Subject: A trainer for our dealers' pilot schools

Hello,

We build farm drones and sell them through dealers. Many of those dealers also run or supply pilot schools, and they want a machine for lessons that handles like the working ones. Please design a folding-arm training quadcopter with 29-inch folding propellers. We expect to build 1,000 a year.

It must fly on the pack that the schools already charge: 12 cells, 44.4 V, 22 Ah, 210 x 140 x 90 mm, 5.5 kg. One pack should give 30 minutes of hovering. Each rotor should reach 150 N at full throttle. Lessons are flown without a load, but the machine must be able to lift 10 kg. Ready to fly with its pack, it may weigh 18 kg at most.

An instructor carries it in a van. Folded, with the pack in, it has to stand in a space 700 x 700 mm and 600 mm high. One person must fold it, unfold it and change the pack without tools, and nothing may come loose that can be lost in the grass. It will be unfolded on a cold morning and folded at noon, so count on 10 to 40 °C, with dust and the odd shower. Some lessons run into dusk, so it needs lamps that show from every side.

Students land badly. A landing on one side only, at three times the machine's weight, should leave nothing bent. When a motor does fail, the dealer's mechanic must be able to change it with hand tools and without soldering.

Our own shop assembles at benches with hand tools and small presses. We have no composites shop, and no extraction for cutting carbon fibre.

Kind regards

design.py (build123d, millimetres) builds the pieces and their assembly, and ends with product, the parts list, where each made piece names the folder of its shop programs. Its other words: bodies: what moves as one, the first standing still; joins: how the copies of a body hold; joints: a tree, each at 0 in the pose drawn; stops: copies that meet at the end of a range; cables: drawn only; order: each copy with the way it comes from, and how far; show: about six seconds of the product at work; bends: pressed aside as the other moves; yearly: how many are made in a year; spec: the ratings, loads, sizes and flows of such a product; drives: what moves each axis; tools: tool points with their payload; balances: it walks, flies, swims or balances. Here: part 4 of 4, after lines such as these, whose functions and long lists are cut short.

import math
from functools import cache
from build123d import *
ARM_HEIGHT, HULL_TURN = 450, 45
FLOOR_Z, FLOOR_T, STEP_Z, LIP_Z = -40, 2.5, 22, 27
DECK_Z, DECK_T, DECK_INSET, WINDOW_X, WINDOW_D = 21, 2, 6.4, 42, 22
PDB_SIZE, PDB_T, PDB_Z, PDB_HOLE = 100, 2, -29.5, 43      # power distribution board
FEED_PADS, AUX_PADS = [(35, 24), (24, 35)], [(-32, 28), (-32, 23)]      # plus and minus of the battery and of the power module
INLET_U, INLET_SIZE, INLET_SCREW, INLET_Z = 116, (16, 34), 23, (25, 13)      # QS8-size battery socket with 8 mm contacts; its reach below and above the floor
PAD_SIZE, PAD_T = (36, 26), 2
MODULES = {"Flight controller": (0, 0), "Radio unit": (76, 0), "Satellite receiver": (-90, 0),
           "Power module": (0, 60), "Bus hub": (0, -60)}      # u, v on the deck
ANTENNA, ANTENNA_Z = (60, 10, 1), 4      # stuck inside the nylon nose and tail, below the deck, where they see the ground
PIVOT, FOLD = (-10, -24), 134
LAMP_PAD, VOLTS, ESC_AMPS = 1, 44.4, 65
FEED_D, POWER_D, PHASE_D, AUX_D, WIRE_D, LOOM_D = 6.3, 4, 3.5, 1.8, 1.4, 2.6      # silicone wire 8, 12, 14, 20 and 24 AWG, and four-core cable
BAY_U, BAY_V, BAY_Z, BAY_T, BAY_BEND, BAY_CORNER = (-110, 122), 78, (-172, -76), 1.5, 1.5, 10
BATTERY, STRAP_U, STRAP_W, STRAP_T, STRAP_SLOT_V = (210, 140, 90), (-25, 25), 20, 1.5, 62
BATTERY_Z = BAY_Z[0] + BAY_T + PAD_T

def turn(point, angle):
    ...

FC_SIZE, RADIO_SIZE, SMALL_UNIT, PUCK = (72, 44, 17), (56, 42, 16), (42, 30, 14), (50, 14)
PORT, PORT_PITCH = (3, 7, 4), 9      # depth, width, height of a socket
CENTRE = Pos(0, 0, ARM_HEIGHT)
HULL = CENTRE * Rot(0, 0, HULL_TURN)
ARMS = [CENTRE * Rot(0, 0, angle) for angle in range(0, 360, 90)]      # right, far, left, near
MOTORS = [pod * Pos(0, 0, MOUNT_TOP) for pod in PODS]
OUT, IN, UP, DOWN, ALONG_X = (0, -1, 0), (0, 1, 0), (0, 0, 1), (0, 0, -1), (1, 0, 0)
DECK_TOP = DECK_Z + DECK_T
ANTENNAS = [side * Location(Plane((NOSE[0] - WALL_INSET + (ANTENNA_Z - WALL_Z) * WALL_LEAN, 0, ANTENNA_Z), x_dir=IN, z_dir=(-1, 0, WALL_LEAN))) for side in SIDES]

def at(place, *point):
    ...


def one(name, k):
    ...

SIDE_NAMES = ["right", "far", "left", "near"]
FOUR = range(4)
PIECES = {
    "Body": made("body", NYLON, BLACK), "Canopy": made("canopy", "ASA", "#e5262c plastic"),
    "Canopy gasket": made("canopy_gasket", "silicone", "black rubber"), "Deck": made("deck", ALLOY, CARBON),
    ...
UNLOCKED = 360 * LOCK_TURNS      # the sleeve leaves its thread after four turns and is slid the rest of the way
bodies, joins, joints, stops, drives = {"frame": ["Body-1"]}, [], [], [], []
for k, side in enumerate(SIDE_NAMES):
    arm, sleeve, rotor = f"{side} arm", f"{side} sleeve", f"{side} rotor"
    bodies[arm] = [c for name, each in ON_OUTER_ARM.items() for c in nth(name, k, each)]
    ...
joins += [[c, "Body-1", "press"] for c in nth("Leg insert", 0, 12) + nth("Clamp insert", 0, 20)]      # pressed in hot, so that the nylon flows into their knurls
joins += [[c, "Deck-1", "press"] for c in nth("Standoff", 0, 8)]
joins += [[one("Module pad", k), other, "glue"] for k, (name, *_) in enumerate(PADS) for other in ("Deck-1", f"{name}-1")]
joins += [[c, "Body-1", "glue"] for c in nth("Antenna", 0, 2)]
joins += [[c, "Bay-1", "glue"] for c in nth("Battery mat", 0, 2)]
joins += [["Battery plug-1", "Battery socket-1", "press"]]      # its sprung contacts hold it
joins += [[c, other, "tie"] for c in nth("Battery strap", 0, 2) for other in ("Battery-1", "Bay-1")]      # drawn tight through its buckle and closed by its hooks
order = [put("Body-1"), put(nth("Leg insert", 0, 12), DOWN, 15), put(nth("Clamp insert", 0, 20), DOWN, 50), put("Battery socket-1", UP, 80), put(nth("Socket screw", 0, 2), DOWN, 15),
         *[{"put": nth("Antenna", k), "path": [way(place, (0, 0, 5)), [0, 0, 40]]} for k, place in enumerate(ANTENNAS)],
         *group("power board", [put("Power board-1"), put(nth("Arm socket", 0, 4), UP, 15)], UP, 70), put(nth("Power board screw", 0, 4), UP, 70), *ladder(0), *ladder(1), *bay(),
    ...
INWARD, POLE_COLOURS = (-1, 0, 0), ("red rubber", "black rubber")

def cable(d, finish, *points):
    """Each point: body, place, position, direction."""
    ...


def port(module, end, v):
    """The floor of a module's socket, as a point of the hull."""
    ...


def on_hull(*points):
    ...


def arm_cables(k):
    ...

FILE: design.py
def hull_cables():
    leads, low, power, hub = [], PDB_Z + PDB_T, "Power module", "Bus hub"
    for finish, s, feed, aux in zip(POLE_COLOURS, (-1, 1), FEED_PADS, AUX_PADS):
        v, (pad_u, pad_v) = s * INLET_SIZE[1] / 4, turn(feed, -HULL_TURN)
        leads.append(cable(FEED_D, finish, *on_hull(((BATTERY[0] / 2, v, BATTERY_Z + 40), ALONG_X), ((BATTERY[0] / 2 + 22, v, BATTERY_Z + 62), UP), ((INLET_U, v, FLOOR_Z - INLET_Z[0]), UP))))
        leads.append(cable(FEED_D, finish, *on_hull(((INLET_U, v, FLOOR_Z + INLET_Z[1]), UP), ((INLET_U - 22, s * FEED_D / 2, -5), INWARD),
                                                    ((pad_u + 22, s * FEED_D / 2, -5), INWARD), ((pad_u, pad_v, low), DOWN))))
        end = port(power, -1, -PORT_PITCH / 2 - s * 1.2)
        leads.append(cable(AUX_D, finish, ("frame", CENTRE, (*aux, low), UP), ("frame", CENTRE, (s * 1.2 - WINDOW_X, 5.5, DECK_Z), UP),
                           *on_hull(((-28 + s * 1.2, 46, end[2]), IN), (end, ALONG_X))))
    for s, antenna in zip((1, -1), ANTENNAS):
        u, v, z = port("Radio unit", -1, PORT_PITCH / 2 - s)
        window = ("frame", ARMS[1], (WINDOW_X - 5, -s, DECK_Z), DOWN)
        leads.append(cable(WIRE_D, "grey rubber", *on_hull(((u, v, z), INWARD), ((u - 7 - s, 14, z), IN)), window, *on_hull(((s * 50, 6, 14), (s, 0, 0)), ((s * 115, 0, ANTENNA_Z + 4), (s, 0, -0.3))),
                           ("frame", antenna, (0, 0, ANTENNA[2]), DOWN)))
    side, z = PORT_PITCH / 2, DECK_TOP + PAD_T + SMALL_UNIT[2] / 2
    looms = [[(port(power, -1, side), INWARD), ((-54, 35, z), OUT), (port("Flight controller", -1, side), ALONG_X)],
             [(port(power, 1, -side), ALONG_X), ((85, 40, z), (1, -0.3, 0)), ((118, 18, z), OUT), (port("Radio unit", 1, side), INWARD)],
             [(port("Flight controller", 1, -side), ALONG_X), (port("Radio unit", -1, -side), ALONG_X)],
             [(port("Flight controller", -1, -side), INWARD), ((-54, -30, z), OUT), (port(hub, -1, side), ALONG_X)],
             [(port(hub, -1, -side), INWARD), ((MODULES["Satellite receiver"][0], -PUCK[0] / 2, z), IN)]]
    return leads + [cable(LOOM_D, "black rubber", *on_hull(*points)) for points in looms]


cables = hull_cables() + [lead for k in FOUR for lead in arm_cables(k)]


def all_arms(joint, value):
    return {f"{side} {joint}": value for side in SIDE_NAMES}


def all_blades(angle):
    return all_arms("blade 1", angle) | all_arms("blade 2", -angle)


product = {
    "name": "Folding-arm training quadcopter", "yearly": 1000, "balances": True,
    "pieces": PIECES, "bodies": bodies, "joins": joins, "joints": joints, "stops": stops, "drives": drives, "cables": cables, "order": order,
    "bends": [[one("Arm clip", (k - 1) % 4), one("Catch pin", k)] for k in FOUR],
    "tools": [{"on": "Bay-1", "at": at(HULL, 0, 0, BAY_Z[0]), "payload_kg": 10}],      # strapped up under the bay from its wings; lessons are flown without it
    "show": [{"move": all_arms("lock", UNLOCKED) | all_blades(90), "seconds": 0.8}, {"move": all_arms("fold", FOLD), "seconds": 1},
             {"move": all_arms("fold", 0), "seconds": 1}, {"move": all_arms("lock", 0) | all_blades(0), "seconds": 0.8},
             {"light": True, "seconds": 0.3}, {"move": all_arms("rotor", 2160), "seconds": 2.5, "steady": True}],
    "spec": {"grams": 15500,
             "volts": VOLTS, "watts": 1500, "run_hours": 0.5,      # in hover
             "loads": [{"on": one("Motor mount", 0), "newtons": 150, "way": UP, "at": at(MOTORS[0], 0, 0, 0)}]}}
